**Background**

Our gait research group works with people who have lost strength in the right leg after a stroke. We need a walking-assist exoskeleton: a worn frame that drives the right knee and records how the sound left leg moves. We build it for our own trials, three sets a year.

**Goals**

- Right knee: 29 N m continuous, 66 N m peak and 240°/s, driven from 10° to 90° of bend.
- The knee bears 60 N m in stance, and still holds it when power fails. An attendant can then free it by hand.
- A runaway drive is stopped without the controller.
- Right ankle: moves 15° toes up and 8° toes down, keeps the toes from dropping in swing, and carries the wearer's weight at heel-off.
- Left knee: free from 0° to 105°, with at most 1 N m of drag.
- Record both knee angles, the attitude of both thighs, and the load under heel and forefoot of both feet.
- One attendant fits it within 10 minutes, and can reset the leg length while it is worn.

**Constraints**

- Wearer: up to 75 kg, knee to ankle 380 to 450 mm, waist 850 to 1000 mm.
- Worn mass: 13 kg at most.
- A fixed rail runs on the right. Rigid hardware on that leg stays within 200 mm of the leg's centre line.
- The legs pass each other with 190 mm between centre lines.
- Our cabinet holds the control computer and supplies 48 V, with 200 W for the drive at its continuous rating. A cable tether joins it to the wearer, and somebody will tread on it: allow a 200 N tug.
- The left unit is handled by its lower end: 30 N sideways there leaves no bend.
- Emergency stop to ISO 13850, within the attendant's reach.
- Touchable surfaces: 48 °C at most. Indoor use, with sweat.
- Material and bought parts: 9,000 euros a set, including its share of any tooling.

---

### What the wearer puts into the frame

- **Knee:** 60 N m in stance. A thigh cuff about 175 mm above the joint then sees 60 / 0.175 = 343 N. A calf cuff 160 mm below it sees 375 N.
- **Ankle:** 75 kg is 736 N. At heel-off it acts about 110 mm ahead of the ankle, which gives 81 N m.
- **Tilt:** a frame on one side stands about 81 mm from the leg's centre line. If it carried the whole weight, the knee would be tilted by 736 × 0.081 = 60 N m.

### One side only, and the motor in front

At 190 mm between centre lines, the thigh shells (outer radius 76 and 88 mm) leave 26 mm between them. An inner upright with its own hinge doesn't fit there, so both frames stand on the outer side.

| Choice | Taken | Passed over, and why |
|---|---|---|
| Knee motor | Parallel to the joint, in front of it | On the joint's axis: the 80 mm motor would start 34 mm out and, with the 8 mm joint sensor on its end, reach 203 mm from the leg's centre line. The rail allows 200. |
| | | Behind the knee: at 110° of bend the shank lies where the motor would be. |
| Belt | Ahead of the reducer, 66 N | After the reducer: 66 N m on the same 14.3 mm pulley radius is 4.6 kN. |
| Brake | 1 N m, to move from the motor shaft to the reducer's input shaft | At the joint: it would have to hold 60 N m itself. |
| Right ankle | Spring-centred | A second drive like the knee's: its motor, reducer, bearing and brake add 1.0 kg near the foot, and their price. |
| Cuffs | Printed | Moulded: three sets a year can't repay a mould within 9,000 euros a set. |

### Torque through the knee

The motor is a frameless kit, run at 0.42 N m steady and 0.95 N m peak. A 1:1 belt leads to a 100:1 strain wave reducer at about 70% efficiency.

- Steady: 0.42 × 100 × 0.7 = 29 N m.
- Peak: 0.95 × 100 × 0.7 = 66 N m.
- Speed: 4000 rpm / 100 = 240°/s.

One crossed roller bearing carries the output. On its 52 mm roller circle the 60 N m of tilt counts as 2 × 60 / 0.052 = 2.3 kN. With the 736 N of weight that makes 3.0 kN, against a rating of 10.6 kN. Four 4 mm dowels pass the torque from hub to knee link: 66 / (4 × 0.0165) = 1.0 kN each.

### When power or control fails

The spring-applied brake holds 1 × 100 = 100 N m at the knee, against 60. A lever under the motor releases it by hand. It sits ahead of the belt, so a broken belt frees the knee and the wearer falls. It must move with its lever to the reducer's input shaft, where it holds the same 100 N m, and must be set as soon as motor and knee angles part; the added width has to stay within the rail's 200 mm.

Software turns the knee back at 9° and 101°. Beyond that a dog meets a polyurethane buffer. With 7.5° left, a lobe on the link opens a limit switch that cuts the drive without the controller. An 8 mm pin meets metal at 0° and 110°. I estimate a runaway at 13 J. A buffer 28° long that yields over 7° would take ½ × 32 N m/° × 7² × π/180 = 13.7 J, which is too slim a margin. So each is 36° long and yields over 9°: ½ × 24.9 N m/° × 9² × π/180 = 17.6 J. The estimate still needs a test on a dummy leg.

### Slides that set the leg length

The shank's two cheeks clamp a 28 × 12 mm slide with a slot, which gives 365 to 465 mm from knee to ankle. The thigh has a row of holes at 10 mm pitch, which gives 50 mm more. Its screws have hexagon heads, so that an 8 mm spanner reaches them from the side, in the gap between upright and cuff.

At the long setting the tilt bends the slotted section by 60,000 / 540 = 111 MPa at each step. In 6061 that leaves little in hand at the slot's edges over many cycles, so the slides are 7075. The thigh slide stands 105 mm from the leg's centre line and the motor plate's tang 115 mm, so they bear 77 and 85 N m. The slide's holed section sees 77,000 / 552 = 139 MPa. A crack in the tang or in the knee link's neck drops the wearer. A neck of 38 × 7 mm would see 60,000 / 310 = 193 MPa. A tang of 40 × 10 mm with its 28 × 4 mm groove would see 85,000 / 290 = 293 MPa, against a yield of about 275 in 6061. So the neck is 10 mm thick and the tang 14 mm, both in 7075: 60,000 / 633 = 95 MPa and, at the tang's screw hole, 85,000 / 614 = 138 MPa. The torque of knee and ankle bends these parts fore and aft as well, which has to be added before release. Until a test shows the frame's life at that load, the leg has to carry part of the weight.

### An ankle that yields but doesn't drop

One coil spring lies between two pistons and is squeezed either way: 22 N/mm from 110 N. At a lever of about 35 mm it holds 3.8 N m. Shoe, foot unit and foot need about 1.6 N m. Its centre lies at 10° toes up, which lifts the toe by about 35 mm.

Heel-off goes past the spring into a 6 mm stop pin at 22 mm radius: 3.7 kN in double shear, 65 MPa. The stirrup passes it to a bent foot plate through four M5 screws.

### The sound leg and the waist

The left linkage is two bars of flat stock on two ball bearings, with an angle sensor. It has no drive, which serves mass and price. The 5 × 20 mm shin bar sees 30 N × 265 mm = 8 N m, or 95 MPa.

The waist box carries the drive board, the stop button and a clamp that grips the tether below its plugs. The tug acts 140 mm below the lower belt screws: 28 N m. A plain 3 mm floor would see 62 MPa, more than printed nylon bears. Two keels of 5 × 24 mm bring it to 29 MPa.

### What each piece is made of

| Pieces | Material | Process, and what it asks |
|---|---|---|
| Knee housing, motor housing, upright, cheeks | Aluminium 6061-T6 | Turned or milled; open pockets |
| Slides, knee link, motor plate, stirrup, bearing retainer | Aluminium 7075-T6 | Milled |
| Output hub | 42CrMo4 | Turned; bears the hub screws' clamp force |
| Input, motor and left hub shafts | Stainless 303 | Turned |
| Ankle pin, brake plate | Stainless 420 | Turned and ground; milled |
| Foot plate | Aluminium 5052-H32 | Laser-cut, bent at 10 mm inside radius |
| Left bars | 7075-T6, 6061-T6 | Laser-cut; the shin bar bent |
| Thigh and calf shells, boxes, heel wedge | PA12 | Powder-printed; ribs cost no tooling |
| Belt guard | Clear resin | Printed |
| Stop buffers | TPU | Milled |
| Straps, linings, outsole | Webbing, foam, rubber | Cut from flat stock |

Bought: reducer set, motor kit, brake, bearings, belt, pulleys, sensors, connectors, buckle and shoes.

### Leads that follow the joints

Both legs' cables are plugged at each end, so that legs and belt go on one by one. Leads to the right shank make one loose turn of 157 mm, enough for the 100 mm slide. Sockets with different jobs differ in shell or poles.

The right conduit's free loop hangs further out than the hardware and can brush the rail. Caught there it can pull the wearer over, so an elastic tie must hold it in behind the thigh. The tie's place and length have to be worked out with the wearer seated and the knee at full bend.

### Building and servicing it

1. Build the motor, then the knee from its output bearing outward.
2. Add motor and belt, slide the motor to tighten the belt, then add the guard.
3. Fit knee link, right thigh upright, shank, ankle, spring unit and foot.
4. Rivet straps to shells, screw the shells on, glue in the linings.
5. Build the left linkage and the waist unit, plug in, zero the sensors.

Belt and pulleys come off under the guard without opening the reducer.

### Check against the brief

| Target | Verdict |
|---|---|
| Knee torque and speed | 240°/s met: 4000 rpm / 100. 29 N m isn't shown: the 70% efficiency has to be measured, and the knee must first shed its heat (see 48 °C). The 66 N m peak lies above the reducer's 40 N m rating and below the 147 N m it bears for a moment: to be tested |
| Driven 10° to 90° | Met: 9° to 101° |
| 60 N m in stance, also without power; hand release | Met without power while the belt is whole: 100 N m, with a release lever. Missed with a broken belt, until the brake has moved. Driven: up to 66 N m, for as long as the motor's heat allows, to be tested |
| Runaway | To be tested |
| Ankle travel; toes held up | Met: 20° up, 10° down; 3.8 N m |
| Heel-off | To be tested: slides up to 139 MPa, knee link 95 MPa and motor plate 138 MPa if the frame bore the whole weight, with fore-and-aft bending still to be added; stop pin 65 MPa, foot plate estimated under 90 MPa |
| Left knee | Travel met, 0° to 120°; drag to be tested |
| Recording | Angles and attitude met: each has its sensor. Load not shown: a 30 mm sensor feels only part of what heel or forefoot presses, and has to be calibrated on a force plate |
| Fitting in 10 minutes | To be tested |
| Length reset while worn | Met: all its screws are reached from outside or from the side |
| Knee to ankle; waist | Met: 365 to 465 mm; belt laid out for 760 to 1160 mm |
| 13 kg worn | Estimate 10 to 11.5 kg; to be weighed |
| 200 mm to the rail | To be checked: 171 mm now, over the thigh box, but the moved brake and its friction plate, 29 + 6 mm, take the knee from 161 to about 196 mm |
| Legs pass at 190 mm | To be tested: over 20 mm between the thigh cuffs, and about 20 mm between the right shin band and the lower left shin strap. The band ends 140° round the shin, since 165° would leave 6 mm and the legs could catch there. Its hold on the shin has to be tried |
| 200 W for the drive | To be tested: 176 W at the shaft and 12 W in winding and brake leave 12 W for losses in the drive stage |
| 200 N tug | 29 MPa; to be tested |
| 30 N on the left unit | Bars met, 95 MPa at most; the hinge's bearings see 0.8 kN, to be tested |
| Emergency stop | Button stands free on the waist box; circuit to be tested |
| 48 °C | Missed at 29 N m and 240°/s: the estimate of 43 °C is for 13 W, but winding and brake make 12 W and the reducer 0.3 × 176 = 53 W more. The knee needs more cooling surface behind a touch guard, then a test |
| Indoor use, with sweat | Open: the aluminium is drawn bare and many steel parts are only blackened. Anodising and rust protection for these steel parts have to be specified |
| 9,000 euros | Not costed: the parts list must be priced before release. Served by the unpowered left leg and ankle, catalogue drive parts and printing |

Trade-offs I accept:

- The last 9° to a straight knee is not driven.
- Each cuff has one size, and a much larger thigh needs another print.

### Open points

The model that follows doesn't have these changes yet:

- The brake's move to the reducer's input shaft holds up its release. Its friction plate and lever have to be laid out round the belt, and round the sensor rod that runs through the same shaft.
- The conduit's tie doesn't, but must be on before the first walk.
- Cooling for the reducer's heat and the finish against sweat hold up the release too.

design.py (build123d, millimetres) builds the pieces and their assembly, and ends with product, the parts list, where each made piece names the folder of its shop programs. Its other words: bodies: what moves as one, the first standing still; joins: how the copies of a body hold; joints: a tree, each at 0 in the pose drawn; holds_by: the pair that keeps a setting, or hand, or load; stops: copies that meet at the end of a range; loops: pins that close a linkage; couples: gears, screws, belts and cables; followers: pushed along until they touch; springs: their two ends; cables: drawn only; order: each copy with the way it comes from, and how far; show: about six seconds of the product at work; stands: false if it is held, hung or bolted down; bends: pressed aside as the other moves; yearly: how many are made in a year; spec: the ratings, loads, sizes and flows of such a product; drives: what moves each axis; tools: tool points with their payload; unit: two parts of one bought reducer or screw. Part 1 of 5:

FILE: design.py
import math
from functools import cache

from build123d import *


# Walking-assist exoskeleton: a powered knee-ankle-foot frame on the right leg, a measuring linkage on the left, a drive box at the waist.
# On both legs Y runs up the link and Z outward along the joint's axis; X points forward on the right leg and backward on the left.
# Pairs named _Z or _Y are (low, high).

# ---- Axes and stance
SHANK_LENGTH = 365
KNEE_RANGE, KNEE_BEND = 110, 9
TOES_UP, TOES_DOWN, ANKLE_BEND = 20, 10, 10
LEFT_RANGE, LEFT_BEND = 120, 43
ANKLE_AT, LEG_LEAN, TOE_OUT = (-71, -2, 140), 5, 9
LEFT_KNEE_AT, LEFT_TURN, LEFT_LEAN, LEFT_SWING = (450, -113, 514), 35, -3, 26
LEFT_HEEL_AT, LEFT_SHOE_TURN = (216, -20, 48), -30
WAIST_AT, WAIST_TURN = (84, 0, 1100), 35

# ---- Screws: pitch, clearance hole, head diameter
PITCH = {2: 0.4, 2.5: 0.45, 3: 0.5, 4: 0.7, 5: 0.8}
CLEAR = {2: 2.4, 2.5: 2.9, 3: 3.4, 4: 4.5, 5: 5.5}
HEAD = {2: 3.8, 2.5: 4.5, 3: 5.5, 4: 7, 5: 8.5}
COUNTERBORE, SUNK_HEAD = {3: 6.5, 4: 8, 5: 10}, 6.8
LEAD_IN, SLIP, SNUG, BOND = 0.4, 0.03, 0.02, 0.05  # chamfer; play of a spigot and of a close fit; gap of a glued seat
TIGHT, PRESS, NIP = 0.009, 0.02, 0.15  # grip of an m5 journal and of a pin; what a clamped ring, made to -0.1, stands proud of its seat
CLIP_GROOVES, CLIP_SLOT = {9: 8.6, 12: 11.5}, 1.1  # DIN 471, by shaft
CLIP_WASHER, BELT_WASHER, SHELL_WASHER = (4.3, 9, 0.8), (4.3, 12, 1), (5.3, 15, 1)  # ISO 7089 and 7093: bore, outside, thickness

# ---- Knee reducer: strain wave cup set 20, 100 to 1, on a crossed roller bearing 40 x 65 x 10
RATIO = 100
SPLINE_D, SPLINE_W, SPLINE_PCD, SPLINE_PD, SPLINE_SEAT = 70, 7.5, 62, 50.8, 22
CUP_DEPTH, CUP_BOSS_D, CUP_BOSS_T, CUP_BORE, CUP_PCD = 21.3, 32, 4.3, 16, 24
WAVE_HUB_D, WAVE_L, WAVE_BORE = 20.9, 12.2, 9
CUP_Z = SPLINE_SEAT - CUP_DEPTH
ROLLER_BORE, ROLLER_D, ROLLER_Z, ROLLER_SHOULDER = 40, 65, (-12.5, -2.5), 58
HUB_SHOULDER_D, HUB_SHOULDER_TOP, HUB_PILOT_D, HUB_PCD = 46, 0, 16, 32
HUB_PIN_D, HUB_PIN_L, HUB_PIN_SEAT, HUB_PIN_PCD = 4, 10, 4, 33  # four dowels carry the torque from the hub to the knee link, 1 kN each at the drive's peak
CUP_PIN_D, CUP_PIN_L = 3, 8  # four dowels carry the torque from the cup's boss to the hub
CLAMP_Z = (CUP_Z + CUP_BOSS_T, 12)
SHAFT_D, SHAFT_END, FLAT_DEPTH, FLAT_L = 8, 63, 0.5, 8
TOP_BEARING_Z, END_PLAY = 35, 0.3  # the input shaft floats between its two bearing seats
WAVE_KEY, WAVE_KEY_Z = (3, 10), 28
ROD_D, ROD_Z, ROD_MAGNET_L, ROD_VENT, ROD_PLAY = 3, (-10, 66), 2, 2, 0.2  # carries the output's angle through the hollow input shaft
BEARINGS = {688: (8, 16, 5, 10.6), 698: (8, 19, 6, 11.5), 6801: (12, 21, 5, 14.9)}  # bore, outside, width, inner ring
BALL_RIDGE = 0.6
TOP_SEAT, LOW_SEAT, TOP_LIP = BEARINGS[698][1] + SNUG, BEARINGS[688][1] + SNUG, 15  # the outer rings slide in

# ---- Knee housing and motor plate
KNEE_D, KNEE_BORE, HOUSING_Z, WAIST_D, WAIST_Z = 90, 55, (ROLLER_Z[0] + NIP, 26), 72, (2, 16)
RETAINER_Z, RETAINER_PCD = (-16.5, ROLLER_Z[0]), 77
PLATE_Z, PLATE_PCD, PLATE_SEAT = (HOUSING_Z[1], 42), 81, 34
SEAL_CORD, SEAL_GROOVE = 1.5, (2.1, 1.15)  # width and depth
TANG_W, TANG_END, TANG_TOP, TANG_SCREWS = 40, 82, 40, [(0, 57), (0, 73)]
KNEE_PAD_BORE, KNEE_PAD_T = 44, 3

# ---- Knee stops: at each end a buffer, then a limit switch, then metal
STOP_PIN_D, STOP_PIN_L, STOP_PIN_SEAT, STOP_PIN_ANGLE = 8, 20, 11, 127  # runs in a closed groove of the knee link
STOP_GROOVE_DEPTH, STOP_PLAY = 5, 0.2
DOG_R, DOG_ANGLE, DOG_SPAN, DOG_H = (26, 42), -33, 20, 11  # stands on the bearing retainer, and runs in a closed track of the knee link
RETAINER_PIN_D, RETAINER_PIN_L, RETAINER_PIN_ANGLE = 6, 14, DOG_ANGLE - 40  # with the stop pin it leads the dog's load into the housing
BUFFER_R, BUFFER_SPAN, BUFFER_T, BUFFER_STROKE = (26, 41), 36, 11, 9  # polyurethane, 60 Shore D, 160 MPa: 25 N m a degree, and squeezed by a quarter where metal meets
TRACK_R, TRACK_CORNER = (23, 43), 3.5  # leaves the buffers room to bulge
CAM_R, CAM_RISE, CAM_LEADS = 3, 2, (1, 5)  # two flat-topped lobes on the link's rim hold the limit switch open over the last 7.5 degrees
SWITCH_L, SWITCH_Y, SWITCH_T, SWITCH_HOLES, SWITCH_TAGS, SWITCH_TAG_L = 19.8, (-2.9, 7.3), 6.4, [(-4.75, 0), (4.75, 0)], (-8, 0.8, 8), 6.4  # DIN 41635 B
SWITCH_HINGE, SWITCH_ROLLER, SWITCH_ROLLER_D, SWITCH_LEVER_W = (-8.6, 7.6), (16, 3.4), 4.8, 3.6  # the roller's place is on the lever
SWITCH_AT, SWITCH_TURN = (-7, 61.4), -45  # its roller rides on the rim; from the top it is turned forward, into the motor's shelter
SWITCH_SLOPE, SWITCH_SWING = 8, (12.5, 2)  # the lever's slope in stance, free and fully pressed

# ---- Belt: HTD 3M, 9 wide, on two pulleys of 30 teeth
BELT_PITCH, BELT_W, BELT_TEETH, PULLEY_TEETH = 3, 9, 95, 30
BELT_SPAN, BELT_ANGLE = (BELT_TEETH - PULLEY_TEETH) * BELT_PITCH / 2, 20
PULLEY_D, PULLEY_FLANGE, PULLEY_FACE, PULLEY_HUB = 27.89, (32, 1.2), 10.3, (20, 7.5)
PULLEY_SCREWS, PULLEY_SCREW_L = (0, 90), 5  # the first set screw bears on the shaft's flat
BELT_Z = SHAFT_END - PULLEY_HUB[1] - PULLEY_FLANGE[1] - PULLEY_FACE / 2
BELT_SLACK = 3  # the motor slides this far to tighten the belt
GUARD_Z, GUARD_R, GUARD_WALL, GUARD_PAD = (PLATE_Z[1], 66.5), (34, 26), 2.5, 69
GUARD_POSTS, GUARD_POST_D, GUARD_SPIGOT = [(48, -22), (48, 22), (BELT_SPAN + 22, 0)], 8, 2  # posts and knee sensor sit this deep in their seats

# ---- Motor
MOTOR_W, MOTOR_CORNER, MOTOR_SCREW_PITCH = 58, 7, 45
MOTOR_Z, FLANGE_Z, CAP_Z, NOSE_D, SPIGOT_L = (-42, 22), (22, PLATE_Z[0]), (-54, -42), 26, 2
STATOR_D, STATOR_BORE, STATOR_Z, WINDING_D, WINDING_L = 50, 35, (-6.5, 18.5), 46.8, 4  # frameless motor 50 x 25
WINDING_ROOM, FLANGE_RECESS = 48, 24.2  # the front winding and its Hall board reach into the flange
ROTOR_D, ROTOR_BORE, ROTOR_Z = 33.8, 26, (STATOR_Z[0], STATOR_Z[1] + 2)
ROTOR_WAIST_D, ROTOR_WAIST_Z = 14, (ROTOR_Z[0] + 5, ROTOR_Z[1] - 5)  # the shaft is relieved under the rotor, to keep its inertia low
WAVE_WASHER = (15.3, 18.6, 0.25, 1)  # preloads the rotor's bearings: bore, outside, sheet, height
FRONT_BEARING_Z = TOP_BEARING_Z - WAVE_WASHER[3]
BRAKE_PLATE_Z, CAP_FLOOR, BRAKE_ROOM = (-17.5, -11.5), -50, 56.2
BRAKE_D, BRAKE_L, BRAKE_PCD, BRAKE_CENTRE = 56, 29, 48, 15
BRAKE_EAR_PITCH, BRAKE_EAR_D, BRAKE_EAR_PLAY, BRAKE_THREAD_L = (47, 30), 8, 0.25, 7
BRAKE_RING_BORE, BRAKE_RING_L, BRAKE_RING_CHAMFER = 46, 1, 0.3
TIP_ROOM_PCD, TIP_ROOM_D, TIP_ROOM_FLOOR = 43, 9, BRAKE_PLATE_Z[1] + 2  # clear the tips of the brake screws
BRAKE_FACE = BRAKE_PLATE_Z[0]
BRAKE_KEY, BRAKE_KEY_Z = (2, 8), BRAKE_FACE - 5
RELEASE_PIVOT, RELEASE_W, RELEASE_T, RELEASE_L, RELEASE_SWING = (22, 23), 8, 2.5, 26, 12  # the brake's hand release, under the motor; its pivot's radius and level
ROTOR_SHAFT_END, CAP_SEAT = BRAKE_FACE - BRAKE_L + 1, CAP_Z[0] + 3
LEAD_SLOTS = {"motor": (-5, 21, 5.5), "hall": (5, 21, 3.5), "brake": (0, -31, 3.5)}  # x, z and width, in the motor's top face; each is open to the nearer end
LEAD_GAP = 16  # in the flange, over the slots of motor and Hall leads
ENCODER_LEAD = (7, 0)  # comes out of the back of the module
MODULE_D, MODULE_SCREWS = 22, [(0, -8), (0, 8)]

# ---- Sensors
MAGNET_D, MAGNET_L, MAGNET_SEAT = 4, 3, 2
ANKLE_MAGNET_SEAT = 1  # the ankle pin's steel is magnetic, so its magnet stands well out of it
PUCK_D, PUCK_T, PUCK_SCREWS = 24, 8, [(-8.5, 0), (8.5, 0)]
ATTITUDE_SIZE, ATTITUDE_Z = (66, 54, 45), 20
GLAND_AT, GLAND_D, GLAND_L = 28, 9, 12  # on the attitude sensor's outer side: its height, diameter and length
VIAL_D, VIAL_H = 24, 7
POD_SIZE, POD_SCREWS = (30, 46, 20), [(0, -18), (0, 18)]
LOAD_D, LOAD_T, LOAD_AT = 30, 0.5, [(42, 0), (195, 4)]  # under heel and forefoot

# ---- Thigh slide, upright and box; the slides give 50 + 100 mm of height
SLIDE_W, SLIDE_PLAY, SLIDE_PITCH = 28, 0.1, 10
THIGH_SLIDE_Y, THIGH_SLIDE_Z = (47, 208), (18, 30)
THIGH_ROW = [(0, 110 + SLIDE_PITCH * k) for k in range(8)]
UPRIGHT_W, UPRIGHT_Y, UPRIGHT_Z, FLANK_X = 44, (107, 220), (10, 31), 18
# The upright's screws have hexagon heads: an 8 mm spanner turns them from the side, in the gap between upright and cuff, while the brace is worn.
UPRIGHT_SCREWS, SHELL_SCREWS = [(0, 120), (0, 140)], [(0, 163), (0, 187)]
CUFF_PAD_Y, CUFF_PAD_Z = (152, 198), (0, UPRIGHT_Z[0])
BOX_SIZE, LID_H, BOX_Y, BOX_PLATE_T = (84, 118, 45), 12, 153, 2
BOX_WALL, BOX_FLOOR, BOX_CORNER, BOX_POST, BOARD_LIFT = 3, 3, 4, 6, 9
BOX_SCREWS = [(x, y) for x in (-FLANK_X, FLANK_X) for y in (-32, 32)]
LEG_SOCKET_D, SOCKET_FLAT, SOCKET_PLAY, PORT_Z, GROMMET_D = 25, 0.8, 0.25, 25, 20  # a flat keeps each socket from turning in its wall
PLUG_SEAT, PLUG_END = 6, 52  # of the cable plugs, from the wall
BOARD_T = 1.6
LEG_BOARD, LEG_BOARD_HOLES = (60, 96), [(x, y) for x in (-25, 25) for y in (-43, 43)]
PLUG_H = 8
LEG_PLUGS = {"bus": (0, 22), "attitude": (0, 34), "knee": (19, -6), "ankle": (19, -16), "sole": (19, -26)}

# ---- Shank
LINK_W, LINK_Z, LINK_PAD_Y, LINK_PAD_TOP = 38, (-24, -17), (-106, -49), -6
DISC_FACE, LINK_SEAT = -30, -26  # the disc's inner face, and the seat of the hub screws in it
LINK_NECK_Y, LINK_NECK_FACE = (-68, -30), -27  # makes the link 10 thick between its disc and the shank slide, where the frame's tilt bends it
LINK_SCREWS, BAND_SCREWS, BAND_Y, BAND_W = [(0, -60), (0, -96)], [(-31, -81), (-31, -95)], -88, 28
LINK_CLAMP_T = 14
SHANK_SLIDE_Y, SHANK_SLIDE_Z = (-312, -50), (-10, 2)
SHANK_SLOT = (0, -175), (0, -305)  # the cheeks slide along it once their screws are slackened
SHANK_MID = sum(SHANK_SLIDE_Z) / 2
CHEEK_W, CHEEK_T, CHEEK_TOP, CHANNEL_END, FORK_TOP = 38, 15, -150, -313, -328
CHEEK_SCREWS, CALF_SCREWS, CHEEK_RELIEF = [(0, -175), (0, -205), (0, -320)], [(-9, -160), (9, -160)], 0.2
SIDE_Z, SIDE_R, SIDE_SEAT, AMPLIFIER_Y = (30.5, 38.5), 14, 36.5, -290
SPACER_D, SIDE_SPACER_L = 14, SIDE_Z[0] - SHANK_MID - CHEEK_T
CLIP_D, CLIP_T, CLIP_REACH, SIDE_CLIPS = 6, 1.2, 11, [(0, -190), (0, -240)]
COVER_Y, COVER_W, COVER_T, COVER_SCREWS, FACE_SCREW_Y = (-346, -268), 9, 2, (-340, -274), -233  # on the front of the cheeks

# ---- Ankle
# Steel-backed bushes to ISO 3547: 81 N m on the stop and the one-sided frame's twist put 34 MPa on one, which bears 56 swinging and 140 at rest.
ANKLE_PIN_D, ANKLE_BUSH = 10, (10, 12, 9, 18)  # bush: bore, outside, length, flange
ANKLE_STOP_D, ANKLE_STOP_R = 6, 22
ANKLE_SENSOR_TURN = -90  # its screws stand above and below the bush, off the line of the stop's load
SENSOR_CUP_L, ANKLE_FLAT_Z = 26, (SHANK_MID - 3, SHANK_MID + 3)
STIRRUP_T, STIRRUP_HEEL, STIRRUP_NOSE, STIRRUP_X, STIRRUP_FOOT = 9.8, -16, 48, (-30, 90), -128
STIRRUP_Z = (SHANK_MID - STIRRUP_T / 2, SHANK_MID + STIRRUP_T / 2)
STIRRUP_SCREWS = [(x, -112) for x in (-18, 14, 46, 78)]
LEVER_PIN, LEVER_X, LEVER_Y, LEVER_Z, LEVER_SCREWS = (35, -10), (26, 54), (-32, -2), (-13, 8), [(32, -25), (42, -25)]
LEVER_WINDOW_Y, LEVER_WINDOW_Z = (-26, -8), (-9, 0)  # in its lip, over the stirrup's nose

# ---- Ankle spring unit; its levels run up its own axis from the pivot
PIVOT_AT, SPRING_PLANE, PIVOT_BUSH, GUIDE_BUSH = (42, -175), 13, (6, 8, 8, 12), (6, 8, 10, 12)
BLOCK_W, BLOCK_CHAMFER, BLOCK_Z, BARREL_D, BARREL_BORE, BARREL_Z = 32, 3, (-14, 38), 25, 20, (6, 81)
BARREL_THREAD, BARREL_FOOT = (24, 1), (10, 22)
PLUG_THREAD, PLUG_L, PLUG_KNOB = (22, 1), 5, (18, 9)
# One spring lies preloaded between two pistons, and the rod squeezes it either way: 22 N/mm from 110 N.
# The foot stays put up to 3.8 N m, then yields at 0.45 N m a degree: 9 N m at the toes-up stop, 12.5 at the toes-down stop.
SPRING_WIRE, SPRING_D, SPRING_COILS, SPRING_FREE = 3, 19, 9, 65  # shot-peened, since every step strokes it
PISTON_T, PISTON_H, PISTON_ROOF, PISTON_CROWN = 5, 17.5, 2.5, (9.5, 12.5)  # flange, height, roof; bore and outside of the crown
PUSH_ROD_D, PUSH_THREAD_L, STEM_D = 6, 9, 5
SPRING_ROOM = (BARREL_Z[0], BARREL_Z[1] - PLUG_L)
SPRING_FITTED = SPRING_ROOM[1] - SPRING_ROOM[0] - 2 * PISTON_T
STEM_Z = (SPRING_ROOM[0] + PISTON_H - PISTON_ROOF, SPRING_ROOM[1] - PISTON_H + PISTON_ROOF)
LUG_Z = (-CHEEK_RELIEF - PIVOT_BUSH[2], -CHEEK_RELIEF)  # the inner cheek carries the block's second pivot
EYE_R, EYE_T, EYE_NECK = 7, 9.6, 20

# ---- Feet: each sole is the line round three circles (x, y, radius), from the heel forward, y toward the big toe
SOLE = [(42, 0, 42), (188, 0, 54), (240, 4, 40)]
HEEL_AT = (-78, 95)
OUTSOLE_T, FOOT_PLATE_T, FOOT_BEND_R = 3, 6, 10
FOOT_FLANGE, FOOT_FLANGE_X, FOOT_CORNERS = 26, (-45, 170), (8, 20)  # its height over the bend; its ends and their radii, at heel and toe
WEDGE_HEEL, WEDGE_ANGLE, LIFT_T, SHOE_SOLE_T = 34, 6.5, 15, 16
WEDGE_SCREWS = [(x, y) for x in (36, 150) for y in (-24, 24)]
SHOE_ROWS = [(3, 11, 0, 64), (14, 29, 0, 76), (40, 39, 0, 72), (80, 42, 0, 70), (112, 45, 0, 76), (150, 48, 0, 57), (190, 51, 0, 41),
             (232, 44, 3, 33), (262, 31, 4, 25), (278, 6, 4, 6)]  # x, half width, middle, height
SHOE_STRAPS, SHOE_STRAP_W, SHOE_OPENING = (124, 160), 24, (57, 45, 29)
SHOE_TONGUE = [(90, 34, 0, 102), (122, 40, 0, 72)]
SHOE_RING_Y, SHOE_SEAMS = (28, 35), (34, 226)  # the straps turn in rings on the inner side; seams of heel counter and toe cap

# ---- Left linkage
LEFT_BAR_Z, LEFT_BAR_W, LEFT_END_R, LEFT_NECK_Y = (18, 24), 44, 27, 94
LEFT_HUB_D, LEFT_HUB_Z, LEFT_HUB_PCD, LEFT_PILOT_D = 30, (12, 17.5), 22, 10
LEFT_CASE_D, LEFT_CASE_Z, LEFT_CASE_PCD = 38, (LEFT_BAR_Z[1], 50), 31
LEFT_RING_BORE, LEFT_RING_L = 19, 5
LEFT_STOP_R, LEFT_STOP_D, LEFT_STOP_L, FINGER_W = 21, 6, 16, 8
SHIN_BAR_T, SHIN_BAR_W, SHIN_BAR_HEAD, SHIN_BAR_BEND_Y, SHIN_BAR_CRANK, SHIN_BAR_BEND_R, SHIN_BAR_L = 5, 20, 16, -32, 14, 20, 228
SHIN_BAR_ROW = [(0, -130 - SLIDE_PITCH * k) for k in range(4)]
TAN_STRAP_W, TAN_STRAP_Y = 45, (-48, -102)
LEFT_POD_Y, LEFT_CUFF_SCREWS, LEFT_CLIP = -200, [(12, y) for y in TAN_STRAP_Y], [(0, -116)]
CUFF_SPACER_D, CUFF_SPACER_L = 16, 20  # they bring the shin cuff's axis into the thigh cuff's plane

# ---- Cuffs. Angles run from the leg's outer side round the front; heights are along the link.
SHELL_WALL, SHELL_CORNER, VENT_D, KEY_HOLE_D, PAD_T, STRAP_PAD_T, WEBBING_T, RIVET_D = 4, 16, 5, 7, 6, 4, 2, 4
RIVET_IN, RIVET_END, RIVET_PITCH = 11, 10, 13  # degrees inside the shell's edge; from the strap's end; across it
TAB_EYES = [(0.65, 12), (0.25, 4)]  # of a pull tab: distance from its tip, in widths, and diameter
# centre (x, z) on the link; lands (inner radius, from, to); opening (from, to); straps (land, height, width, angle where the tab leaves, its length)
# Both cuffs of a leg have their axes through its knee's axis. Ribs (outer radius of the wall there, from, to) run round the back
# The saddle, where no lining lies, has a width, two heights, the level of its face, its screws and the level of their washers
THIGH_SADDLE = (UPRIGHT_W, CUFF_PAD_Y, CUFF_PAD_Z[0], SHELL_SCREWS, -7.5)
THIGH_CUFF = dict(centre=(0, -81), lands=[(58, 104, 152), (72, 196, 252)], opening=(28, 152), straps=[(0, 130, 28, 65, 56), (1, 224, 38, 72, 72)],
                  saddle=THIGH_SADDLE, ribs=[(64, 152, 162), (76, 188, 198)])
CALF_CUFF = dict(centre=(0, -78), lands=[(50, -212, -168), (50, -152, -108)], opening=(32, 265), straps=[(0, -191, 28, 72, 34), (1, -129, 28, 72, 34)],
                 saddle=(CHEEK_W, (-171, CHEEK_TOP), SHANK_MID - CHEEK_T, CALF_SCREWS, -27), ribs=[(54, -171, CHEEK_TOP)])  # open to the inner back, where the leg comes in
LEFT_CUFF = dict(centre=(0, -116), lands=[(70, 92, 150), (84, 194, 262)], opening=(58, 132), straps=[(1, 226, 38, 68, 30)],
                 saddle=THIGH_SADDLE, ribs=[])
RIB_DEPTH, RIB_SHIFT, RIB_ANGLE, RIB_LIP = 17, 12, 300, 8  # deepest at that angle, and running out toward the inner side; the lip hooks behind the frame
CALF_SCOOP = (280, 3)  # the left shell's back is cut away at 45 degrees, for the calf in full flexion: its angle, and its start behind the axis
SCOOP_EDGE_R = 1  # rounds that cut's inner edge, which lies against the thigh
SIDE_PADS, SIDE_PAD_ANGLE = (142, 12), 40
ANCHOR_AT, ANCHOR_SLOT = (146, 116), (137, 5, 22)  # spare strap anchor on the left shell: its rivet's angle and height; its slot's angle, width and length
STRAP_LOOP, STRAP_LOOP_ANGLE = (40, 8, 3), 112  # inside length and width, wire
LOOP_EYE, LOOP_REACH, LOOP_SEAM = 4, 13, 6  # webbing is folded round each bar and sewn down: the eye's width and length, the seam's angle
SHIN_BAND_R, SHIN_BAND_T, SHIN_BAND_FLAT, SHIN_BAND_X, SHIN_PAD_Y = 64, 8, 45, -40, -80
LEFT_SHIN_R, LEFT_SHIN_T, LEFT_BAND_T, LEFT_SHIN_FLAT, LEFT_SHIN_Y, LEFT_BAND_Y = 81, 3, 2, 24, -66, -68
CUFF_RIVETS = [(134, -21), (134, -75)]  # angle and height
LEFT_BAND_R = LEFT_SHIN_R + LEFT_SHIN_T + LEFT_BAND_T

# ---- Waist
PACK_SIZE, PACK_LID_H = (300, 160, 65), 20
PACK_LID_SLOT = (3.6, 4.2)  # width (ISO 273 coarse) and length of the screws' slots, which take up the shrinkage of box and lid along the long side
BELT_R, BELT_BACK, BELT_GAP, BELT_T, BELT_H = 127, 140, 10, 3, 110
# The pull strap sets the girth from 760 to 1160, and one end of the belt then slides under the other; both straps are sewn on over their last 60 mm
BELT_STRAP_W, PULL_STRAP_ANGLE, PULL_TAIL_ANGLE, BUCKLE_STRAP_ANGLE, RAMP_ANGLE, LAP_GAP = 50, 160, 35, 35, 30, 0.1
BUCKLE_W, BUCKLE_H, BUCKLE_X, BUCKLE_MOUTH, SLIDER_X = 57, 10, (-51, 27), -10, 48  # mouth and slider stand along the belt's front
SOCKET_BAR, LOCK_BAR, END_BAR = (-48, 5, 6), (13, 6.2, 8.4), (24.5, 6.6, 5)  # the buckle's bars: place, height, diameter
SLIDER_L, SLIDER_BAR = 29, (4, 3)  # its length; its bars' width and thickness
PACK_SCREWS = [(x, y) for x in (-55, 55) for y in (-22, 22)]
PACK_PORTS = {"right": 112, "power": 66, "signal": 30, "safety": -6, "left": -112}  # along the bottom wall
PACK_PORT_Z, SOCKET_D = 38, 20
TETHER, TETHER_D = ("power", "signal", "safety"), 17
THIN_LEADS = {"earth": ("power", 10, 4), "pale": ("signal", -10, 5), "pink": ("signal", 10, 5)}  # plug, place beside its cable, diameter
TRAY_X, TRAY_T, SADDLE_Y = (-30, 90), 4, (-172, -152)  # a tray under the box grips the tether below its plugs
KEEL_T, KEEL_H, KEEL_KNEE = 5, 24, -48  # the tray's cheeks run on through the box as keels, which are this high from that level up
TETHER_GRIP, TETHER_CLAMP_T, TETHER_SCREW_SEAT = 0.5, 14, 10
TETHER_SCREWS = [(PACK_PORTS["safety"] - 18 + 36 * k, sum(SADDLE_Y) / 2) for k in range(4)]
# The stop button stands free on the box's top, where a palm strikes it from any side (ISO 13850) and a chair's back does not.
STOP_AT, STOP_D, STOP_TRAVEL, STOP_NECK, STOP_DEPTH, STOP_BLOCK_L = (-112, 44), 22, 5, 13, 47, 38  # its place is x and z
STOP_WALL, STOP_GUSSET = 6, (-86, 40)  # the wall under it, and the gusset that takes the blow: its x and its length
DRIVE_BOARD, DRIVE_BOARD_AT, DRIVE_LIFT = (170, 110), (30, 12), KEEL_H + 4
DRIVE_BOARD_HOLES = [(x, y) for x in (-80, -15, 80) for y in (-50, 50)]
DRIVE_PLUGS = {"supply": (52, -46), "motor": (72, 0), "brake": (68, -46), "hall": (49, 46), "encoder": (67, 46), "host": (-26, -46), "right": (-40, -46),
               "left": (-54, -46), "stop": (-66, -46)}


# ======== Ways of drawing
CUT = Mode.SUBTRACT
FLIP = Rot(180, 0, 0)
ON_X, ON_Y = Rot(0, 90, 0), Rot(-90, 0, 0)  # turn a part's z onto +x, onto +y
BASE = (Align.CENTER, Align.CENTER, Align.MIN)
AXIS = [(0, 0)]


def polar(radius, angle):
    return radius * math.cos(math.radians(angle)), radius * math.sin(math.radians(angle))


def circle_of(pcd, count, first=0):
    return [polar(pcd / 2, first + 360 * k / count) for k in range(count)]


def moved(points, by, angle=0):
    """The points turned about the origin, then shifted."""
    return [tuple(Vector(*p).rotate(Axis.Z, angle) + Vector(*by))[:2] for p in points]


def rounded(*corners):
    """A face from corners (x, y, radius), counter-clockwise."""
    spots, arcs = [Vector(c[0], c[1]) for c in corners], []
    for k, (spot, (_, _, r)) in enumerate(zip(spots, corners)):
        back, on = (spots[k - 1] - spot).normalized(), (spots[(k + 1) % len(spots)] - spot).normalized()
        half = math.radians(back.get_angle(on)) / 2
        arcs.append((spot + back * (r / math.tan(half)), spot + (back + on).normalized() * (r / math.sin(half) - r), spot + on * (r / math.tan(half))))
    return joined(arcs)


def hull(*circles):
    """A face inside the line round circles (x, y, radius), counter-clockwise; a negative radius is a hollow."""
    ways = [math.atan2(b[1] - a[1], b[0] - a[0]) - math.acos((a[2] - b[2]) / math.dist(a[:2], b[:2])) for a, b in zip(circles, circles[1:] + circles[:1])]
    arcs = []
    for k, (x, y, r) in enumerate(circles):
        sweep = (ways[k] - ways[k - 1]) % math.tau - math.tau * (r < 0)
        arcs.append([Vector(x + r * math.cos(ways[k - 1] + sweep * f), y + r * math.sin(ways[k - 1] + sweep * f)) for f in (0, 0.5, 1)])
    return joined(arcs)


def joined(arcs):
    edges = []
    for (start, middle, end), following in zip(arcs, arcs[1:] + arcs[:1]):
        if (end - start).length > 1e-6:
            edges.append(Edge.make_three_point_arc(start, middle, end))
        if (following[0] - end).length > 1e-6:
            edges.append(Edge.make_line(end, following[0]))
    return Face(Wire(edges))


def oblong(x, y, radius=0):
    return rounded((x[0], y[0], radius), (x[1], y[0], radius), (x[1], y[1], radius), (x[0], y[1], radius))


def across(width):
    return -width / 2, width / 2


def slot(start, end, width):
    return hull((*start, width / 2), (*end, width / 2))


def sector(radii, angles, corner):
    """A piece of a ring between two angles, with round corners."""
    with BuildSketch(mode=Mode.PRIVATE) as plan:
        with BuildLine():
            for radius, angle in zip(radii, angles):
                CenterArc((0, 0), radius, angles[0], angles[1] - angles[0])
                Line(*[polar(r, angle) for r in radii])
        make_face()
        fillet(plan.vertices(), corner)
    return plan.face()


def slab(face, z, mode=Mode.ADD):
    """Extrudes a face between two levels."""
    extrude(face.moved(Pos(0, 0, z[0])), amount=z[1] - z[0], dir=(0, 0, 1), mode=mode)


def rounds(points, d, z, mode=CUT, on=Location()):
    """Holes, or with Mode.ADD bosses, between two levels."""
    with Locations(*[on * Pos(x, y, min(z)) for x, y in points]):
        Cylinder(d / 2, abs(z[1] - z[0]), align=BASE, mode=mode)


def tapped(points, m, z, on=Location()):
    """Blind threads from the face at z[0] to z[1], drilled three pitches deeper."""
    rounds(points, m, z, on=on)
    rounds(points, m - PITCH[m], (z[0], z[1] + math.copysign(3 * PITCH[m], z[1] - z[0])), on=on)


def counterbored(points, m, far, seat, face):
    rounds(points, CLEAR[m], (far, face))
    rounds(points, COUNTERBORE[m], (seat, face))


def lead_in(d, z, way, at=(0, 0)):
    """Chamfers the mouth of a bore that opens up (1) or down (-1) at z."""
    with Locations(Pos(*at, z - way * LEAD_IN) * (Location() if way > 0 else FLIP)):
        Cone(d / 2, d / 2 + LEAD_IN, LEAD_IN, align=BASE, mode=CUT)


def turned(*corners, mode=Mode.ADD):
    """Revolves a section of corners (diameter, z) or (diameter, z, chamfer) about z."""
    spots, points = [Vector(c[0] / 2, 0, c[1]) for c in corners], []
    for k, (spot, corner) in enumerate(zip(spots, corners)):
        points += [spot + (other - spot).normalized() * corner[2] for other in (spots[k - 1], spots[(k + 1) % len(spots)])] if len(corner) > 2 else [spot]
    revolve(Face(Wire.make_polygon(points)), Axis.Z, mode=mode)


def keyway(key, shaft_d, z, mode=CUT):
    """The seat of a parallel key on the +x side of a shaft, or the key itself."""
    w, length = key
    seat = Plane.YZ.offset(shaft_d / 2 - 0.6 * w) * slot((0, z - (length - w) / 2), (0, z + (length - w) / 2), w)
    extrude(seat, amount=w, dir=(1, 0, 0), mode=mode)


def flat(shaft_d, z):
    """A flat for a set screw on the +x side of a shaft."""
    slab(oblong((shaft_d / 2 - FLAT_DEPTH, shaft_d), across(shaft_d)), z, CUT)


def stop_slot(radius, angles, pin_d, z):
    """An arc in which a pin runs from one angle to the other."""
    play = math.degrees(STOP_PLAY / radius)
    with BuildSketch(Plane.XY.offset(z[0])) as arc:
        SlotArc(Edge.make_circle(radius, start_angle=angles[0] + play, end_angle=angles[1] - play), pin_d + 2 * STOP_PLAY)
    extrude(arc.sketch, amount=z[1] - z[0], mode=CUT)


# ======== Knee
SPLINE_SCREWS, CUP_SCREWS, HUB_SCREWS = circle_of(SPLINE_PCD, 12), circle_of(CUP_PCD, 8, 22.5), circle_of(HUB_PCD, 8)
CUP_PINS, CUP_PIN_Z = circle_of(CUP_PCD, 4), CUP_Z - CUP_PIN_L / 2
HUB_PINS, HUB_PIN_Z = circle_of(HUB_PIN_PCD, 4, 22.5), [ROLLER_Z[0] + NIP + HUB_PIN_SEAT - s for s in (HUB_PIN_L, 0)]
RETAINER_SCREWS, PLATE_SCREWS, PLATE_DOWEL = circle_of(RETAINER_PCD, 9, DOG_ANGLE + 20), circle_of(PLATE_PCD, 8, 22.5), [polar(PLATE_PCD / 2, 180)]
STOP_PINS, RETAINER_PINS = [polar(RETAINER_PCD / 2, STOP_PIN_ANGLE)], [polar(RETAINER_PCD / 2, RETAINER_PIN_ANGLE)]
BUFFER_REACH = (DOG_SPAN + BUFFER_SPAN) / 2 - BUFFER_STROKE
BUFFER_ANGLES = (DOG_ANGLE - BUFFER_REACH, DOG_ANGLE + KNEE_RANGE + BUFFER_REACH)  # of their middles, on the link
SWITCH_SCREWS = moved(moved(SWITCH_HOLES, SWITCH_AT), (0, 0), SWITCH_TURN)
MOTOR_AT = polar(BELT_SPAN, BELT_ANGLE)
MOTOR_SCREWS = [(x, y) for x in across(MOTOR_SCREW_PITCH) for y in across(MOTOR_SCREW_PITCH)]
BRAKE_SCREWS, BRAKE_PLATE_SCREWS = circle_of(BRAKE_PCD, 3), [(x, y) for x in across(BRAKE_EAR_PITCH[0]) for y in across(BRAKE_EAR_PITCH[1])]
TIP_ROOMS = circle_of(TIP_ROOM_PCD, len(BRAKE_SCREWS))
GUARD_SCREWS = moved(GUARD_POSTS, (0, 0), BELT_ANGLE)


def make_knee_housing():
    low, high = HOUSING_Z
    groove = SPLINE_D + 2 * SEAL_GROOVE[0]
    with BuildPart() as housing:
        turned((ROLLER_D, low, LEAD_IN), (KNEE_D, low, LEAD_IN), (KNEE_D, WAIST_Z[0]), (WAIST_D, WAIST_Z[0]), (WAIST_D, WAIST_Z[1]), (KNEE_D, WAIST_Z[1]),
               (KNEE_D, high, LEAD_IN), (groove, high), (groove, high - SEAL_GROOVE[1]), (SPLINE_D + SLIP, high - SEAL_GROOVE[1], 0.3),
               (SPLINE_D + SLIP, SPLINE_SEAT), (KNEE_BORE, SPLINE_SEAT), (KNEE_BORE, ROLLER_Z[1] + 2), (ROLLER_SHOULDER, ROLLER_Z[1] + 2),
               (ROLLER_SHOULDER, ROLLER_Z[1]), (ROLLER_D, ROLLER_Z[1]))
        tapped(SPLINE_SCREWS, 3, (SPLINE_SEAT, SPLINE_SEAT - 9.5))
        rounds(PLATE_SCREWS, 3, (WAIST_Z[1], high))
        rounds(PLATE_DOWEL, 4 - PRESS, (WAIST_Z[1], high))
        tapped(RETAINER_SCREWS, 3, (low, low + 7))
        rounds(STOP_PINS, STOP_PIN_D - PRESS, (low, low + STOP_PIN_SEAT))
        rounds(RETAINER_PINS, RETAINER_PIN_D - PRESS, (low, RETAINER_Z[0] + RETAINER_PIN_L))
    return housing.part


def make_bearing_retainer():  # its ear carries the limit switch
    (low, high), (x, y) = RETAINER_Z, SWITCH_AT
    with BuildPart() as retainer:
        slab(Rot(0, 0, SWITCH_TURN) * hull((0, 0, KNEE_D / 2), (x + SWITCH_L / 2, y, 5), (x - SWITCH_L / 2, y, 5)), RETAINER_Z)
        rounds(AXIS, 2 * DOG_R[0], RETAINER_Z)
        rounds(AXIS, ROLLER_SHOULDER, (high - 0.5, high))  # so that it bears on the outer ring alone
        rounds(STOP_PINS, STOP_PIN_D + SLIP, RETAINER_Z)
        rounds(RETAINER_PINS, RETAINER_PIN_D + SLIP, RETAINER_Z)
        rounds(SWITCH_SCREWS, 2, RETAINER_Z)
        with Locations(*[Pos(*screw, low) * FLIP for screw in RETAINER_SCREWS]):
            CounterSinkHole(CLEAR[3] / 2, SUNK_HEAD / 2, counter_sink_angle=90)
        slab(Rot(0, 0, DOG_ANGLE) * sector(DOG_R, across(DOG_SPAN), 1), (low - DOG_H, low))
    return retainer.part


def make_stop_buffer():
    with BuildPart() as buffer:
        slab(sector(BUFFER_R, across(BUFFER_SPAN), 1.5), (0, BUFFER_T))
    return buffer.part


def make_output_hub():  # from tempered bar that yields at 650 MPa: the hub screws' 40 kN bear on its shoulder
    low, high = ROLLER_Z[0] + NIP, ROLLER_Z[1]
    with BuildPart() as hub:
        turned((0, low - 3), (HUB_PILOT_D - SLIP, low - 3, LEAD_IN), (HUB_PILOT_D - SLIP, low), (ROLLER_BORE - SNUG, low, LEAD_IN), (ROLLER_BORE - SNUG, high),
               (HUB_SHOULDER_D, high), (HUB_SHOULDER_D, HUB_SHOULDER_TOP), (CUP_BOSS_D, HUB_SHOULDER_TOP), (CUP_BOSS_D, CUP_Z), (CUP_BORE - SLIP, CUP_Z),
               (CUP_BORE - SLIP, CUP_Z + 2, LEAD_IN), (0, CUP_Z + 2))
        rounds(AXIS, ROD_D + BOND, (ROD_Z[0], CUP_Z + 2))  # its floor sets the knee sensor's air gap
        rounds(AXIS, ROD_VENT, (low - 3, ROD_Z[0]))
        rounds(CUP_PINS, CUP_PIN_D - PRESS, (CUP_PIN_Z, CUP_Z))
        rounds(CUP_SCREWS, 3, (low, CUP_Z))
        tapped(HUB_SCREWS, 4, (low, low + 7.5))
        rounds(HUB_PINS, HUB_PIN_D - PRESS, (low, HUB_PIN_Z[1]))
    return hub.part


def make_cup_clamp():  # clamps the flexspline and carries the input shaft's pilot bearing
    low, high = CLAMP_Z
    _, seat, width, _ = BEARINGS[688]
    with BuildPart() as clamp:
        turned((seat - 2, low - 1.5), (CUP_BORE - SLIP, low - 1.5, 0.2), (CUP_BORE - SLIP, low), (CUP_BOSS_D, low, LEAD_IN), (CUP_BOSS_D, high, LEAD_IN),
               (LOW_SEAT, high, LEAD_IN), (LOW_SEAT, high - width - END_PLAY), (seat - 2, high - width - END_PLAY))
        rounds(CUP_SCREWS, CLEAR[3], CLAMP_Z)
    return clamp.part


INPUT_BORE, INPUT_FOOT = ROD_D + 0.8, CLAMP_Z[1] - BEARINGS[688][2]


def make_input_shaft():
    hub_top, clip, journal, seat = SPLINE_SEAT + WAVE_L, CLIP_GROOVES[WAVE_BORE], SHAFT_D + TIGHT, WAVE_BORE - SNUG
    shoulder = TOP_BEARING_Z + BEARINGS[698][2] + 1
    with BuildPart() as shaft:
        turned((INPUT_BORE, INPUT_FOOT), (journal, INPUT_FOOT, LEAD_IN), (journal, CLAMP_Z[1]), (seat, CLAMP_Z[1], 0.2),
               (seat, SPLINE_SEAT - CLIP_SLOT), (clip, SPLINE_SEAT - CLIP_SLOT), (clip, SPLINE_SEAT), (seat, SPLINE_SEAT),
               (seat, hub_top), (11, hub_top), (11, TOP_BEARING_Z), (journal, TOP_BEARING_Z), (journal, shoulder), (SHAFT_D - SLIP, shoulder),
               (SHAFT_D - SLIP, SHAFT_END, LEAD_IN), (INPUT_BORE, SHAFT_END))
        keyway(WAVE_KEY, WAVE_BORE, WAVE_KEY_Z)
        flat(SHAFT_D, (SHAFT_END - FLAT_L, SHAFT_END))
    return shaft.part


def make_sensor_rod():
    with BuildPart() as rod:
        Cylinder(ROD_D / 2, ROD_Z[1] - ROD_Z[0], align=BASE)
    return rod.part


def make_motor_plate():
    low, high = PLATE_Z
    (x, y), reach = MOTOR_AT, MOTOR_W / 2 - MOTOR_CORNER
    slack = polar(BELT_SLACK / 2, BELT_ANGLE)
    tang, hollow = TANG_W / 2 - 6, TANG_W / 2 + 6
    with BuildPart() as plate:
        slab(hull((0, 0, KNEE_D / 2), (x + reach, y - reach, MOTOR_CORNER), (x + reach, y + reach, MOTOR_CORNER), (x - reach, y + reach, MOTOR_CORNER),
                  (hollow, KNEE_D / 2 + 9, -6), (tang, TANG_END - 6, 6), (-tang, TANG_END - 6, 6), (-hollow, KNEE_D / 2 + 2, -6)), PLATE_Z)
        slab(oblong((-hollow - 6, hollow + 6), (KNEE_D / 2 + 4, TANG_END + 9), 6), (TANG_TOP, high), CUT)
        slab(oblong(across(SLIDE_W + SLIDE_PLAY), (THIGH_SLIDE_Y[0] - 0.5, TANG_END + 9), 4.5), (low, THIGH_SLIDE_Z[1]), CUT)  # keys the thigh slide
        rounds(TANG_SCREWS, CLEAR[5], PLATE_Z)
        rounds(AXIS, SPLINE_D + SLIP, (low, TOP_BEARING_Z))  # centres on the circular spline
        rounds(AXIS, TOP_SEAT, (TOP_BEARING_Z, high - 1))
        rounds(AXIS, TOP_LIP, PLATE_Z)
        lead_in(SPLINE_D + SLIP, low, -1)
        lead_in(TOP_SEAT, TOP_BEARING_Z, -1)
        counterbored(PLATE_SCREWS, 3, low, PLATE_SEAT, high)
        rounds(PLATE_DOWEL, 4 + SLIP, PLATE_Z)
        for spots, width, z in ((AXIS, NOSE_D + SLIDE_PLAY, PLATE_Z), (MOTOR_SCREWS, CLEAR[3], PLATE_Z), (MOTOR_SCREWS, COUNTERBORE[3], (TOP_BEARING_Z, high))):
            for u, v in moved(spots, MOTOR_AT):
                slab(slot((u - slack[0], v - slack[1]), (u + slack[0], v + slack[1]), width), z, CUT)
        rounds(GUARD_SCREWS, GUARD_POST_D + SLIDE_PLAY, (high - GUARD_SPIGOT, high))
        tapped(GUARD_SCREWS, 3, (high - GUARD_SPIGOT, high - 11.5))
    return plate.part


def make_belt_guard():
    low, high = GUARD_Z
    with BuildPart() as guard:
        slab(hull((0, 0, GUARD_R[0]), (*MOTOR_AT, GUARD_R[1])), GUARD_Z)
        fillet(guard.edges().group_by(Axis.Z)[-1], 2)
        slab(hull((0, 0, GUARD_R[0] - GUARD_WALL), (*MOTOR_AT, GUARD_R[1] - GUARD_WALL)), (low, high - GUARD_WALL), CUT)
        rounds(GUARD_SCREWS, GUARD_POST_D, (low - GUARD_SPIGOT, high), Mode.ADD)
        rounds(GUARD_SCREWS, CLEAR[3], (low - GUARD_SPIGOT, high))
        rounds(AXIS, PUCK_D + 4, (high, GUARD_PAD + GUARD_SPIGOT), Mode.ADD)
        rounds(AXIS, PUCK_D + SLIDE_PLAY, (GUARD_PAD, GUARD_PAD + GUARD_SPIGOT))  # seat of the knee sensor
        rounds(AXIS, ROD_D + ROD_PLAY, (low, GUARD_PAD))  # holds the rod's end and its magnet on the sensor's axis
        lead_in(ROD_D + ROD_PLAY, high - GUARD_WALL, -1)
        rounds(PUCK_SCREWS, 4 + BOND, (low, GUARD_PAD))  # its inserts are glued in
    return guard.part


def make_knee_pad():  # lies between the link's disc and the wearer's knee
    with BuildPart() as pad:
        Cylinder(KNEE_D / 2, KNEE_PAD_T, align=BASE)
        Hole(KNEE_PAD_BORE / 2)
    return pad.part


# ======== Motor
def motor_square():
    a, b = MOTOR_W / 2, MOTOR_W / 2 - MOTOR_CORNER
    return Face(Wire.make_polygon([p for turn in range(0, 360, 90) for p in moved([(a, -b), (a, b)], (0, 0), turn)]))


def brake_plate_face(rim_d, ear_d, blend):
    """A disc with four ears: the brake plate, or the room that it slides into."""
    with BuildSketch(mode=Mode.PRIVATE) as plan:
        Circle(rim_d / 2)
        with Locations(*BRAKE_PLATE_SCREWS):
            Circle(ear_d / 2)
        fillet([v for v in plan.vertices() if abs(math.hypot(v.X, v.Y) - rim_d / 2) < 0.01 and abs(v.Y) > 1], blend)
    return plan.face()


RELEASE_SLOT = (BRAKE_FACE - RELEASE_PIVOT[1], RELEASE_W + 2)  # its end's centre and its width


def make_motor_housing():
    low, high = MOTOR_Z
    with BuildPart() as housing:
        slab(motor_square(), MOTOR_Z)
        rounds(AXIS, STATOR_D + BOND, (STATOR_Z[0], high))
        rounds(AXIS, WINDING_ROOM, (BRAKE_PLATE_Z[1], STATOR_Z[0]))
        slab(brake_plate_face(BRAKE_ROOM, BRAKE_EAR_D + 2 * BRAKE_EAR_PLAY, 4), (low, BRAKE_PLATE_Z[1]), CUT)
        rounds(TIP_ROOMS, TIP_ROOM_D, (BRAKE_PLATE_Z[1], TIP_ROOM_FLOOR))
        lead_in(STATOR_D + BOND, high, 1)
        tapped(BRAKE_PLATE_SCREWS, 3, (BRAKE_PLATE_Z[1], BRAKE_PLATE_Z[1] + BRAKE_THREAD_L))
        tapped(MOTOR_SCREWS, 3, (high, high - 8))
        tapped(MOTOR_SCREWS, 3, (low, low + 8))
        for x, z, width in LEAD_SLOTS.values():  # stator and brake slide in with their leads lying in these
            extrude(Plane.XZ.offset(-MOTOR_W / 2) * slot((x, z), (x, (high + 9) if z > 0 else (low - 9)), width), amount=8, mode=CUT)
        z, width = RELEASE_SLOT
        extrude(Plane.XZ.offset(MOTOR_W / 2) * slot((0, z), (0, low - 9), width), amount=-8, mode=CUT)
    return housing.part


def make_motor_flange():
    low, high = FLANGE_Z
    with BuildPart() as flange:
        slab(motor_square(), FLANGE_Z)
        rounds(AXIS, STATOR_D, (low - SPIGOT_L, low), Mode.ADD)
        rounds(AXIS, NOSE_D, (high, PLATE_Z[1]), Mode.ADD)
        chamfer(flange.edges().group_by(Axis.Z)[0] + flange.edges().group_by(Axis.Z)[-1], LEAD_IN)
        rounds(AXIS, WINDING_ROOM, (low - SPIGOT_L, FLANGE_RECESS))
        slab(oblong(across(LEAD_GAP), (0, MOTOR_W)), (low - SPIGOT_L, FLANGE_RECESS), CUT)
        rounds(AXIS, TOP_SEAT, (FLANGE_RECESS, PLATE_Z[1] - 1))
        rounds(AXIS, TOP_LIP, PLATE_Z)
        lead_in(TOP_SEAT, FLANGE_RECESS, -1)
        rounds(MOTOR_SCREWS, CLEAR[3], FLANGE_Z)
    return flange.part


def make_motor_cap():  # of plastic, so that no warm metal faces the leg
    low, high = CAP_Z
    with BuildPart() as cap:
        slab(motor_square(), CAP_Z)
        rounds(AXIS, BRAKE_D + SLIDE_PLAY, (CAP_FLOOR, high))  # centres on the brake's body
        counterbored(MOTOR_SCREWS, 3, high, CAP_SEAT, low)
        rounds(MODULE_SCREWS, 2, (low, CAP_FLOOR))
        rounds([ENCODER_LEAD], 4, (low, CAP_FLOOR))
    return cap.part

def make_motor_shaft():
    end, journal, (rear, collar), seat = ROTOR_SHAFT_END, SHAFT_D + TIGHT, BRAKE_PLATE_Z, ROTOR_BORE - SLIP
    shoulder, (low, high) = FRONT_BEARING_Z + BEARINGS[698][2] + 1, ROTOR_WAIST_Z
    with BuildPart() as shaft:
        turned((0, end), (SHAFT_D - SLIP, end, 0.3), (SHAFT_D - SLIP, rear), (journal, rear), (journal, collar), (10, collar), (10, ROTOR_Z[0]),
               (seat, ROTOR_Z[0], LEAD_IN), (seat, low), (ROTOR_WAIST_D, low), (ROTOR_WAIST_D, high), (seat, high), (seat, ROTOR_Z[1]), (29, ROTOR_Z[1]), (29, ROTOR_Z[1] + 2),
               (11, ROTOR_Z[1] + 2), (11, FRONT_BEARING_Z), (journal, FRONT_BEARING_Z), (journal, shoulder), (SHAFT_D - SLIP, shoulder),
               (SHAFT_D - SLIP, SHAFT_END, LEAD_IN), (0, SHAFT_END))
        rounds(AXIS, MAGNET_D + BOND, (end, end + MAGNET_SEAT))
        keyway(BRAKE_KEY, SHAFT_D, BRAKE_KEY_Z)
        flat(SHAFT_D, (SHAFT_END - FLAT_L, SHAFT_END))
    return shaft.part


def make_brake_plate():  # the steel face on which the brake's disc rubs; it carries the rotor's rear bearing, and a low ring centres it in line with the stator
    low, high = BRAKE_PLATE_Z
    with BuildPart() as plate:
        slab(brake_plate_face(BRAKE_D, BRAKE_EAR_D, 3.5), BRAKE_PLATE_Z)
        turned((BRAKE_RING_BORE, high), (WINDING_ROOM - SLIP, high), (WINDING_ROOM - SLIP, high + BRAKE_RING_L, BRAKE_RING_CHAMFER), (BRAKE_RING_BORE, high + BRAKE_RING_L))
        rounds(AXIS, LOW_SEAT, (low + 1, high))
        rounds(AXIS, BEARINGS[688][1] - 2, BRAKE_PLATE_Z)
        lead_in(LOW_SEAT, high, 1)
        rounds(BRAKE_SCREWS, 3, (low, high + BRAKE_RING_L))
        rounds(BRAKE_PLATE_SCREWS, CLEAR[3], BRAKE_PLATE_Z)
    return plate.part


# ======== Thigh
def make_thigh_slide():
    with BuildPart() as bar:
        slab(oblong(across(SLIDE_W), THIGH_SLIDE_Y, 5), THIGH_SLIDE_Z)
        rounds(TANG_SCREWS + THIGH_ROW, 5, THIGH_SLIDE_Z)
    return bar.part


ATTITUDE_SCREWS = [(-FLANK_X, -ATTITUDE_Z), (FLANK_X, -ATTITUDE_Z)]  # seen along the link


def make_thigh_upright():
    with BuildPart() as upright:
        slab(oblong(across(UPRIGHT_W), UPRIGHT_Y, 2), UPRIGHT_Z)
        slab(oblong(across(UPRIGHT_W), CUFF_PAD_Y), CUFF_PAD_Z)  # carries the cuff
        slab(oblong(across(SLIDE_W + SLIDE_PLAY), UPRIGHT_Y), (THIGH_SLIDE_Z[0], UPRIGHT_Z[1]), CUT)
        rounds(UPRIGHT_SCREWS, CLEAR[5], UPRIGHT_Z)
        tapped(SHELL_SCREWS, 5, CUFF_PAD_Z)
        tapped(moved(BOX_SCREWS, (0, BOX_Y)), 4, (UPRIGHT_Z[1], UPRIGHT_Z[1] - 8))
        tapped(ATTITUDE_SCREWS, 4, (UPRIGHT_Y[1], UPRIGHT_Y[1] - 11), on=ON_Y)
    return upright.part


def make_box_plate():
    with BuildPart() as plate:
        slab(oblong(across(BOX_SIZE[0]), across(BOX_SIZE[1]), BOX_CORNER), (0, BOX_PLATE_T))
        rounds(BOX_SCREWS, CLEAR[4], (0, BOX_PLATE_T))
    return plate.part


def lid_screws(size):
    return [(x, y) for x in across(size[0] - 2 * BOX_POST) for y in across(size[1] - 2 * BOX_POST)]


def box_face(size, inset=0):
    return oblong(across(size[0] - 2 * inset), across(size[1] - 2 * inset), BOX_CORNER - inset)


def open_box(size, board_holes, lift):
    """Walls, floor, corner posts and the board's bosses, with holes for M3 inserts."""
    slab(box_face(size), (0, size[2]))
    slab(box_face(size, BOX_WALL), (BOX_FLOOR, size[2]), CUT)
    rounds(lid_screws(size), 9, (BOX_FLOOR, size[2]), Mode.ADD)
    rounds(lid_screws(size), 4, (size[2] - 8, size[2]))
    rounds(board_holes, 8, (BOX_FLOOR, lift), Mode.ADD)
    rounds(board_holes, 4, (lift - 6, lift))


def lid(size, height):
    """A shallow lid whose four ribs drop inside the box's walls."""
    slab(box_face(size), (0, height))
    slab(box_face(size, BOX_WALL), (0, height - BOX_WALL), CUT)
    rounds(lid_screws(size), 9, (0, height - BOX_WALL), Mode.ADD)
    counterbored(lid_screws(size), 3, 0, 4, height)
    x, y = size[0] / 2 - BOX_WALL, size[1] / 2 - BOX_WALL
    for turn, (reach, half) in zip((0, 90, 180, 270), ((x, y), (y, x)) * 2):
        slab(oblong((reach - 2, reach + 1), across(half)).moved(Rot(0, 0, turn)), (0, height - BOX_WALL))
        slab(oblong((reach - 2, reach - 0.5), across(half)).moved(Rot(0, 0, turn)), (-2, 0))


def keyed_round(d, play=0):
    """A panel socket's thread with its flat, or with play the hole for it."""
    return (Face(Wire.make_circle(d / 2 + play)) - oblong((d / 2 - SOCKET_FLAT + play, d), across(d))).face()


BOX_PORT = Pos(-BOX_SIZE[0] / 2, 0, PORT_Z) * Rot(0, -90, 0)


def make_thigh_box():
    with BuildPart() as box:
        open_box(BOX_SIZE, LEG_BOARD_HOLES, BOARD_LIFT)
        rounds(BOX_SCREWS, CLEAR[4], (0, BOX_FLOOR))
        rounds([(0, -PORT_Z)], GROMMET_D, across(BOX_SIZE[1]), on=ON_Y)
        extrude(BOX_PORT * keyed_round(LEG_SOCKET_D, SOCKET_PLAY), amount=-BOX_WALL, mode=CUT)
    return box.part


def make_thigh_lid():
    with BuildPart() as cover:
        lid(BOX_SIZE, LID_H)
        chamfer(cover.faces().sort_by(Axis.Z)[-1].outer_wire().edges(), 1)
    return cover.part


def bare_board(size, holes):
    with BuildPart() as board:
        slab(oblong(across(size[0]), across(size[1])), (0, BOARD_T))
        rounds(holes, 3.2, (0, BOARD_T))
    return board.part


def make_leg_board():
    return bare_board(LEG_BOARD, LEG_BOARD_HOLES)


# ======== Shank
def make_knee_link():
    """Its disc covers the knee's inner face and shuts dog and stop pin in, so that nothing closes on cloth or skin."""
    (low, high), rim = LINK_Z, KNEE_D / 2
    side, (end, top), lug_high = LINK_W / 2, LINK_PAD_Y, BAND_Y + BAND_W / 2
    lobes = [[polar(rim + CAM_RISE - CAM_R, 90 + SWITCH_TURN + stop + inward * lead) for lead in CAM_LEADS] for stop, inward in ((0, 1), (KNEE_RANGE, -1))]
    with BuildPart() as link:
        with BuildSketch(Plane.XY.offset(low)) as plan:
            add(hull((0, 0, rim), (-side - 8, top, -8), (-side - 8, lug_high + 8, -8), (SHIN_BAND_X + 6, lug_high - 6, 6), (SHIN_BAND_X + 6, end + 6, 6),
                     (side - 3, end + 3, 3), (side + 8, top, -8)))  # the lug at the back holds the shin band's tail
            add([slot(*lobe, 2 * CAM_R) for lobe in lobes])
            fillet([v for v in plan.vertices() if abs(math.hypot(v.X, v.Y) - rim) < 0.01 and v.Y > 0], 6.5)
        extrude(amount=high - low)
        rounds(AXIS, KNEE_D, (DISC_FACE, low), Mode.ADD)
        slab(oblong((-side, side), LINK_NECK_Y, 3), (LINK_NECK_FACE, low))
        rounds(AXIS, HUB_SHOULDER_D, (high, ROLLER_Z[0]), Mode.ADD)  # clamps the bearing's inner ring
        slab(rounded((-side, end, 0), (side, end, 3), (side, top, 0), (-side, top, 0)), (high, LINK_PAD_TOP))
        slab(oblong(across(SLIDE_W + SLIDE_PLAY), LINK_PAD_Y), (SHANK_SLIDE_Z[0], LINK_PAD_TOP), CUT)  # keys the shank slide
        stop_slot(RETAINER_PCD / 2, (STOP_PIN_ANGLE, STOP_PIN_ANGLE + KNEE_RANGE), STOP_PIN_D, (high - STOP_GROOVE_DEPTH, high))
        slab(sector(TRACK_R, (BUFFER_ANGLES[0] - BUFFER_SPAN / 2, BUFFER_ANGLES[1] + BUFFER_SPAN / 2), TRACK_CORNER), (high - BUFFER_T, high), CUT)
        rounds(AXIS, HUB_PILOT_D, (DISC_FACE, ROLLER_Z[0]))
        lead_in(HUB_PILOT_D, ROLLER_Z[0], 1)
        counterbored(HUB_SCREWS, 4, ROLLER_Z[0], LINK_SEAT, DISC_FACE)
        rounds(HUB_PINS, HUB_PIN_D + SNUG, (HUB_PIN_Z[0] - 0.5, ROLLER_Z[0]))
        rounds(LINK_SCREWS, 5, (LINK_NECK_FACE, SHANK_SLIDE_Z[0]))
        rounds(BAND_SCREWS, 5, LINK_Z)
    return link.part


def make_link_clamp():
    with BuildPart() as clamp:
        slab(oblong(across(LINK_W), LINK_PAD_Y, 3), (0, LINK_CLAMP_T))
        counterbored(LINK_SCREWS, 5, 0, LINK_CLAMP_T - 6, LINK_CLAMP_T)
    return clamp.part
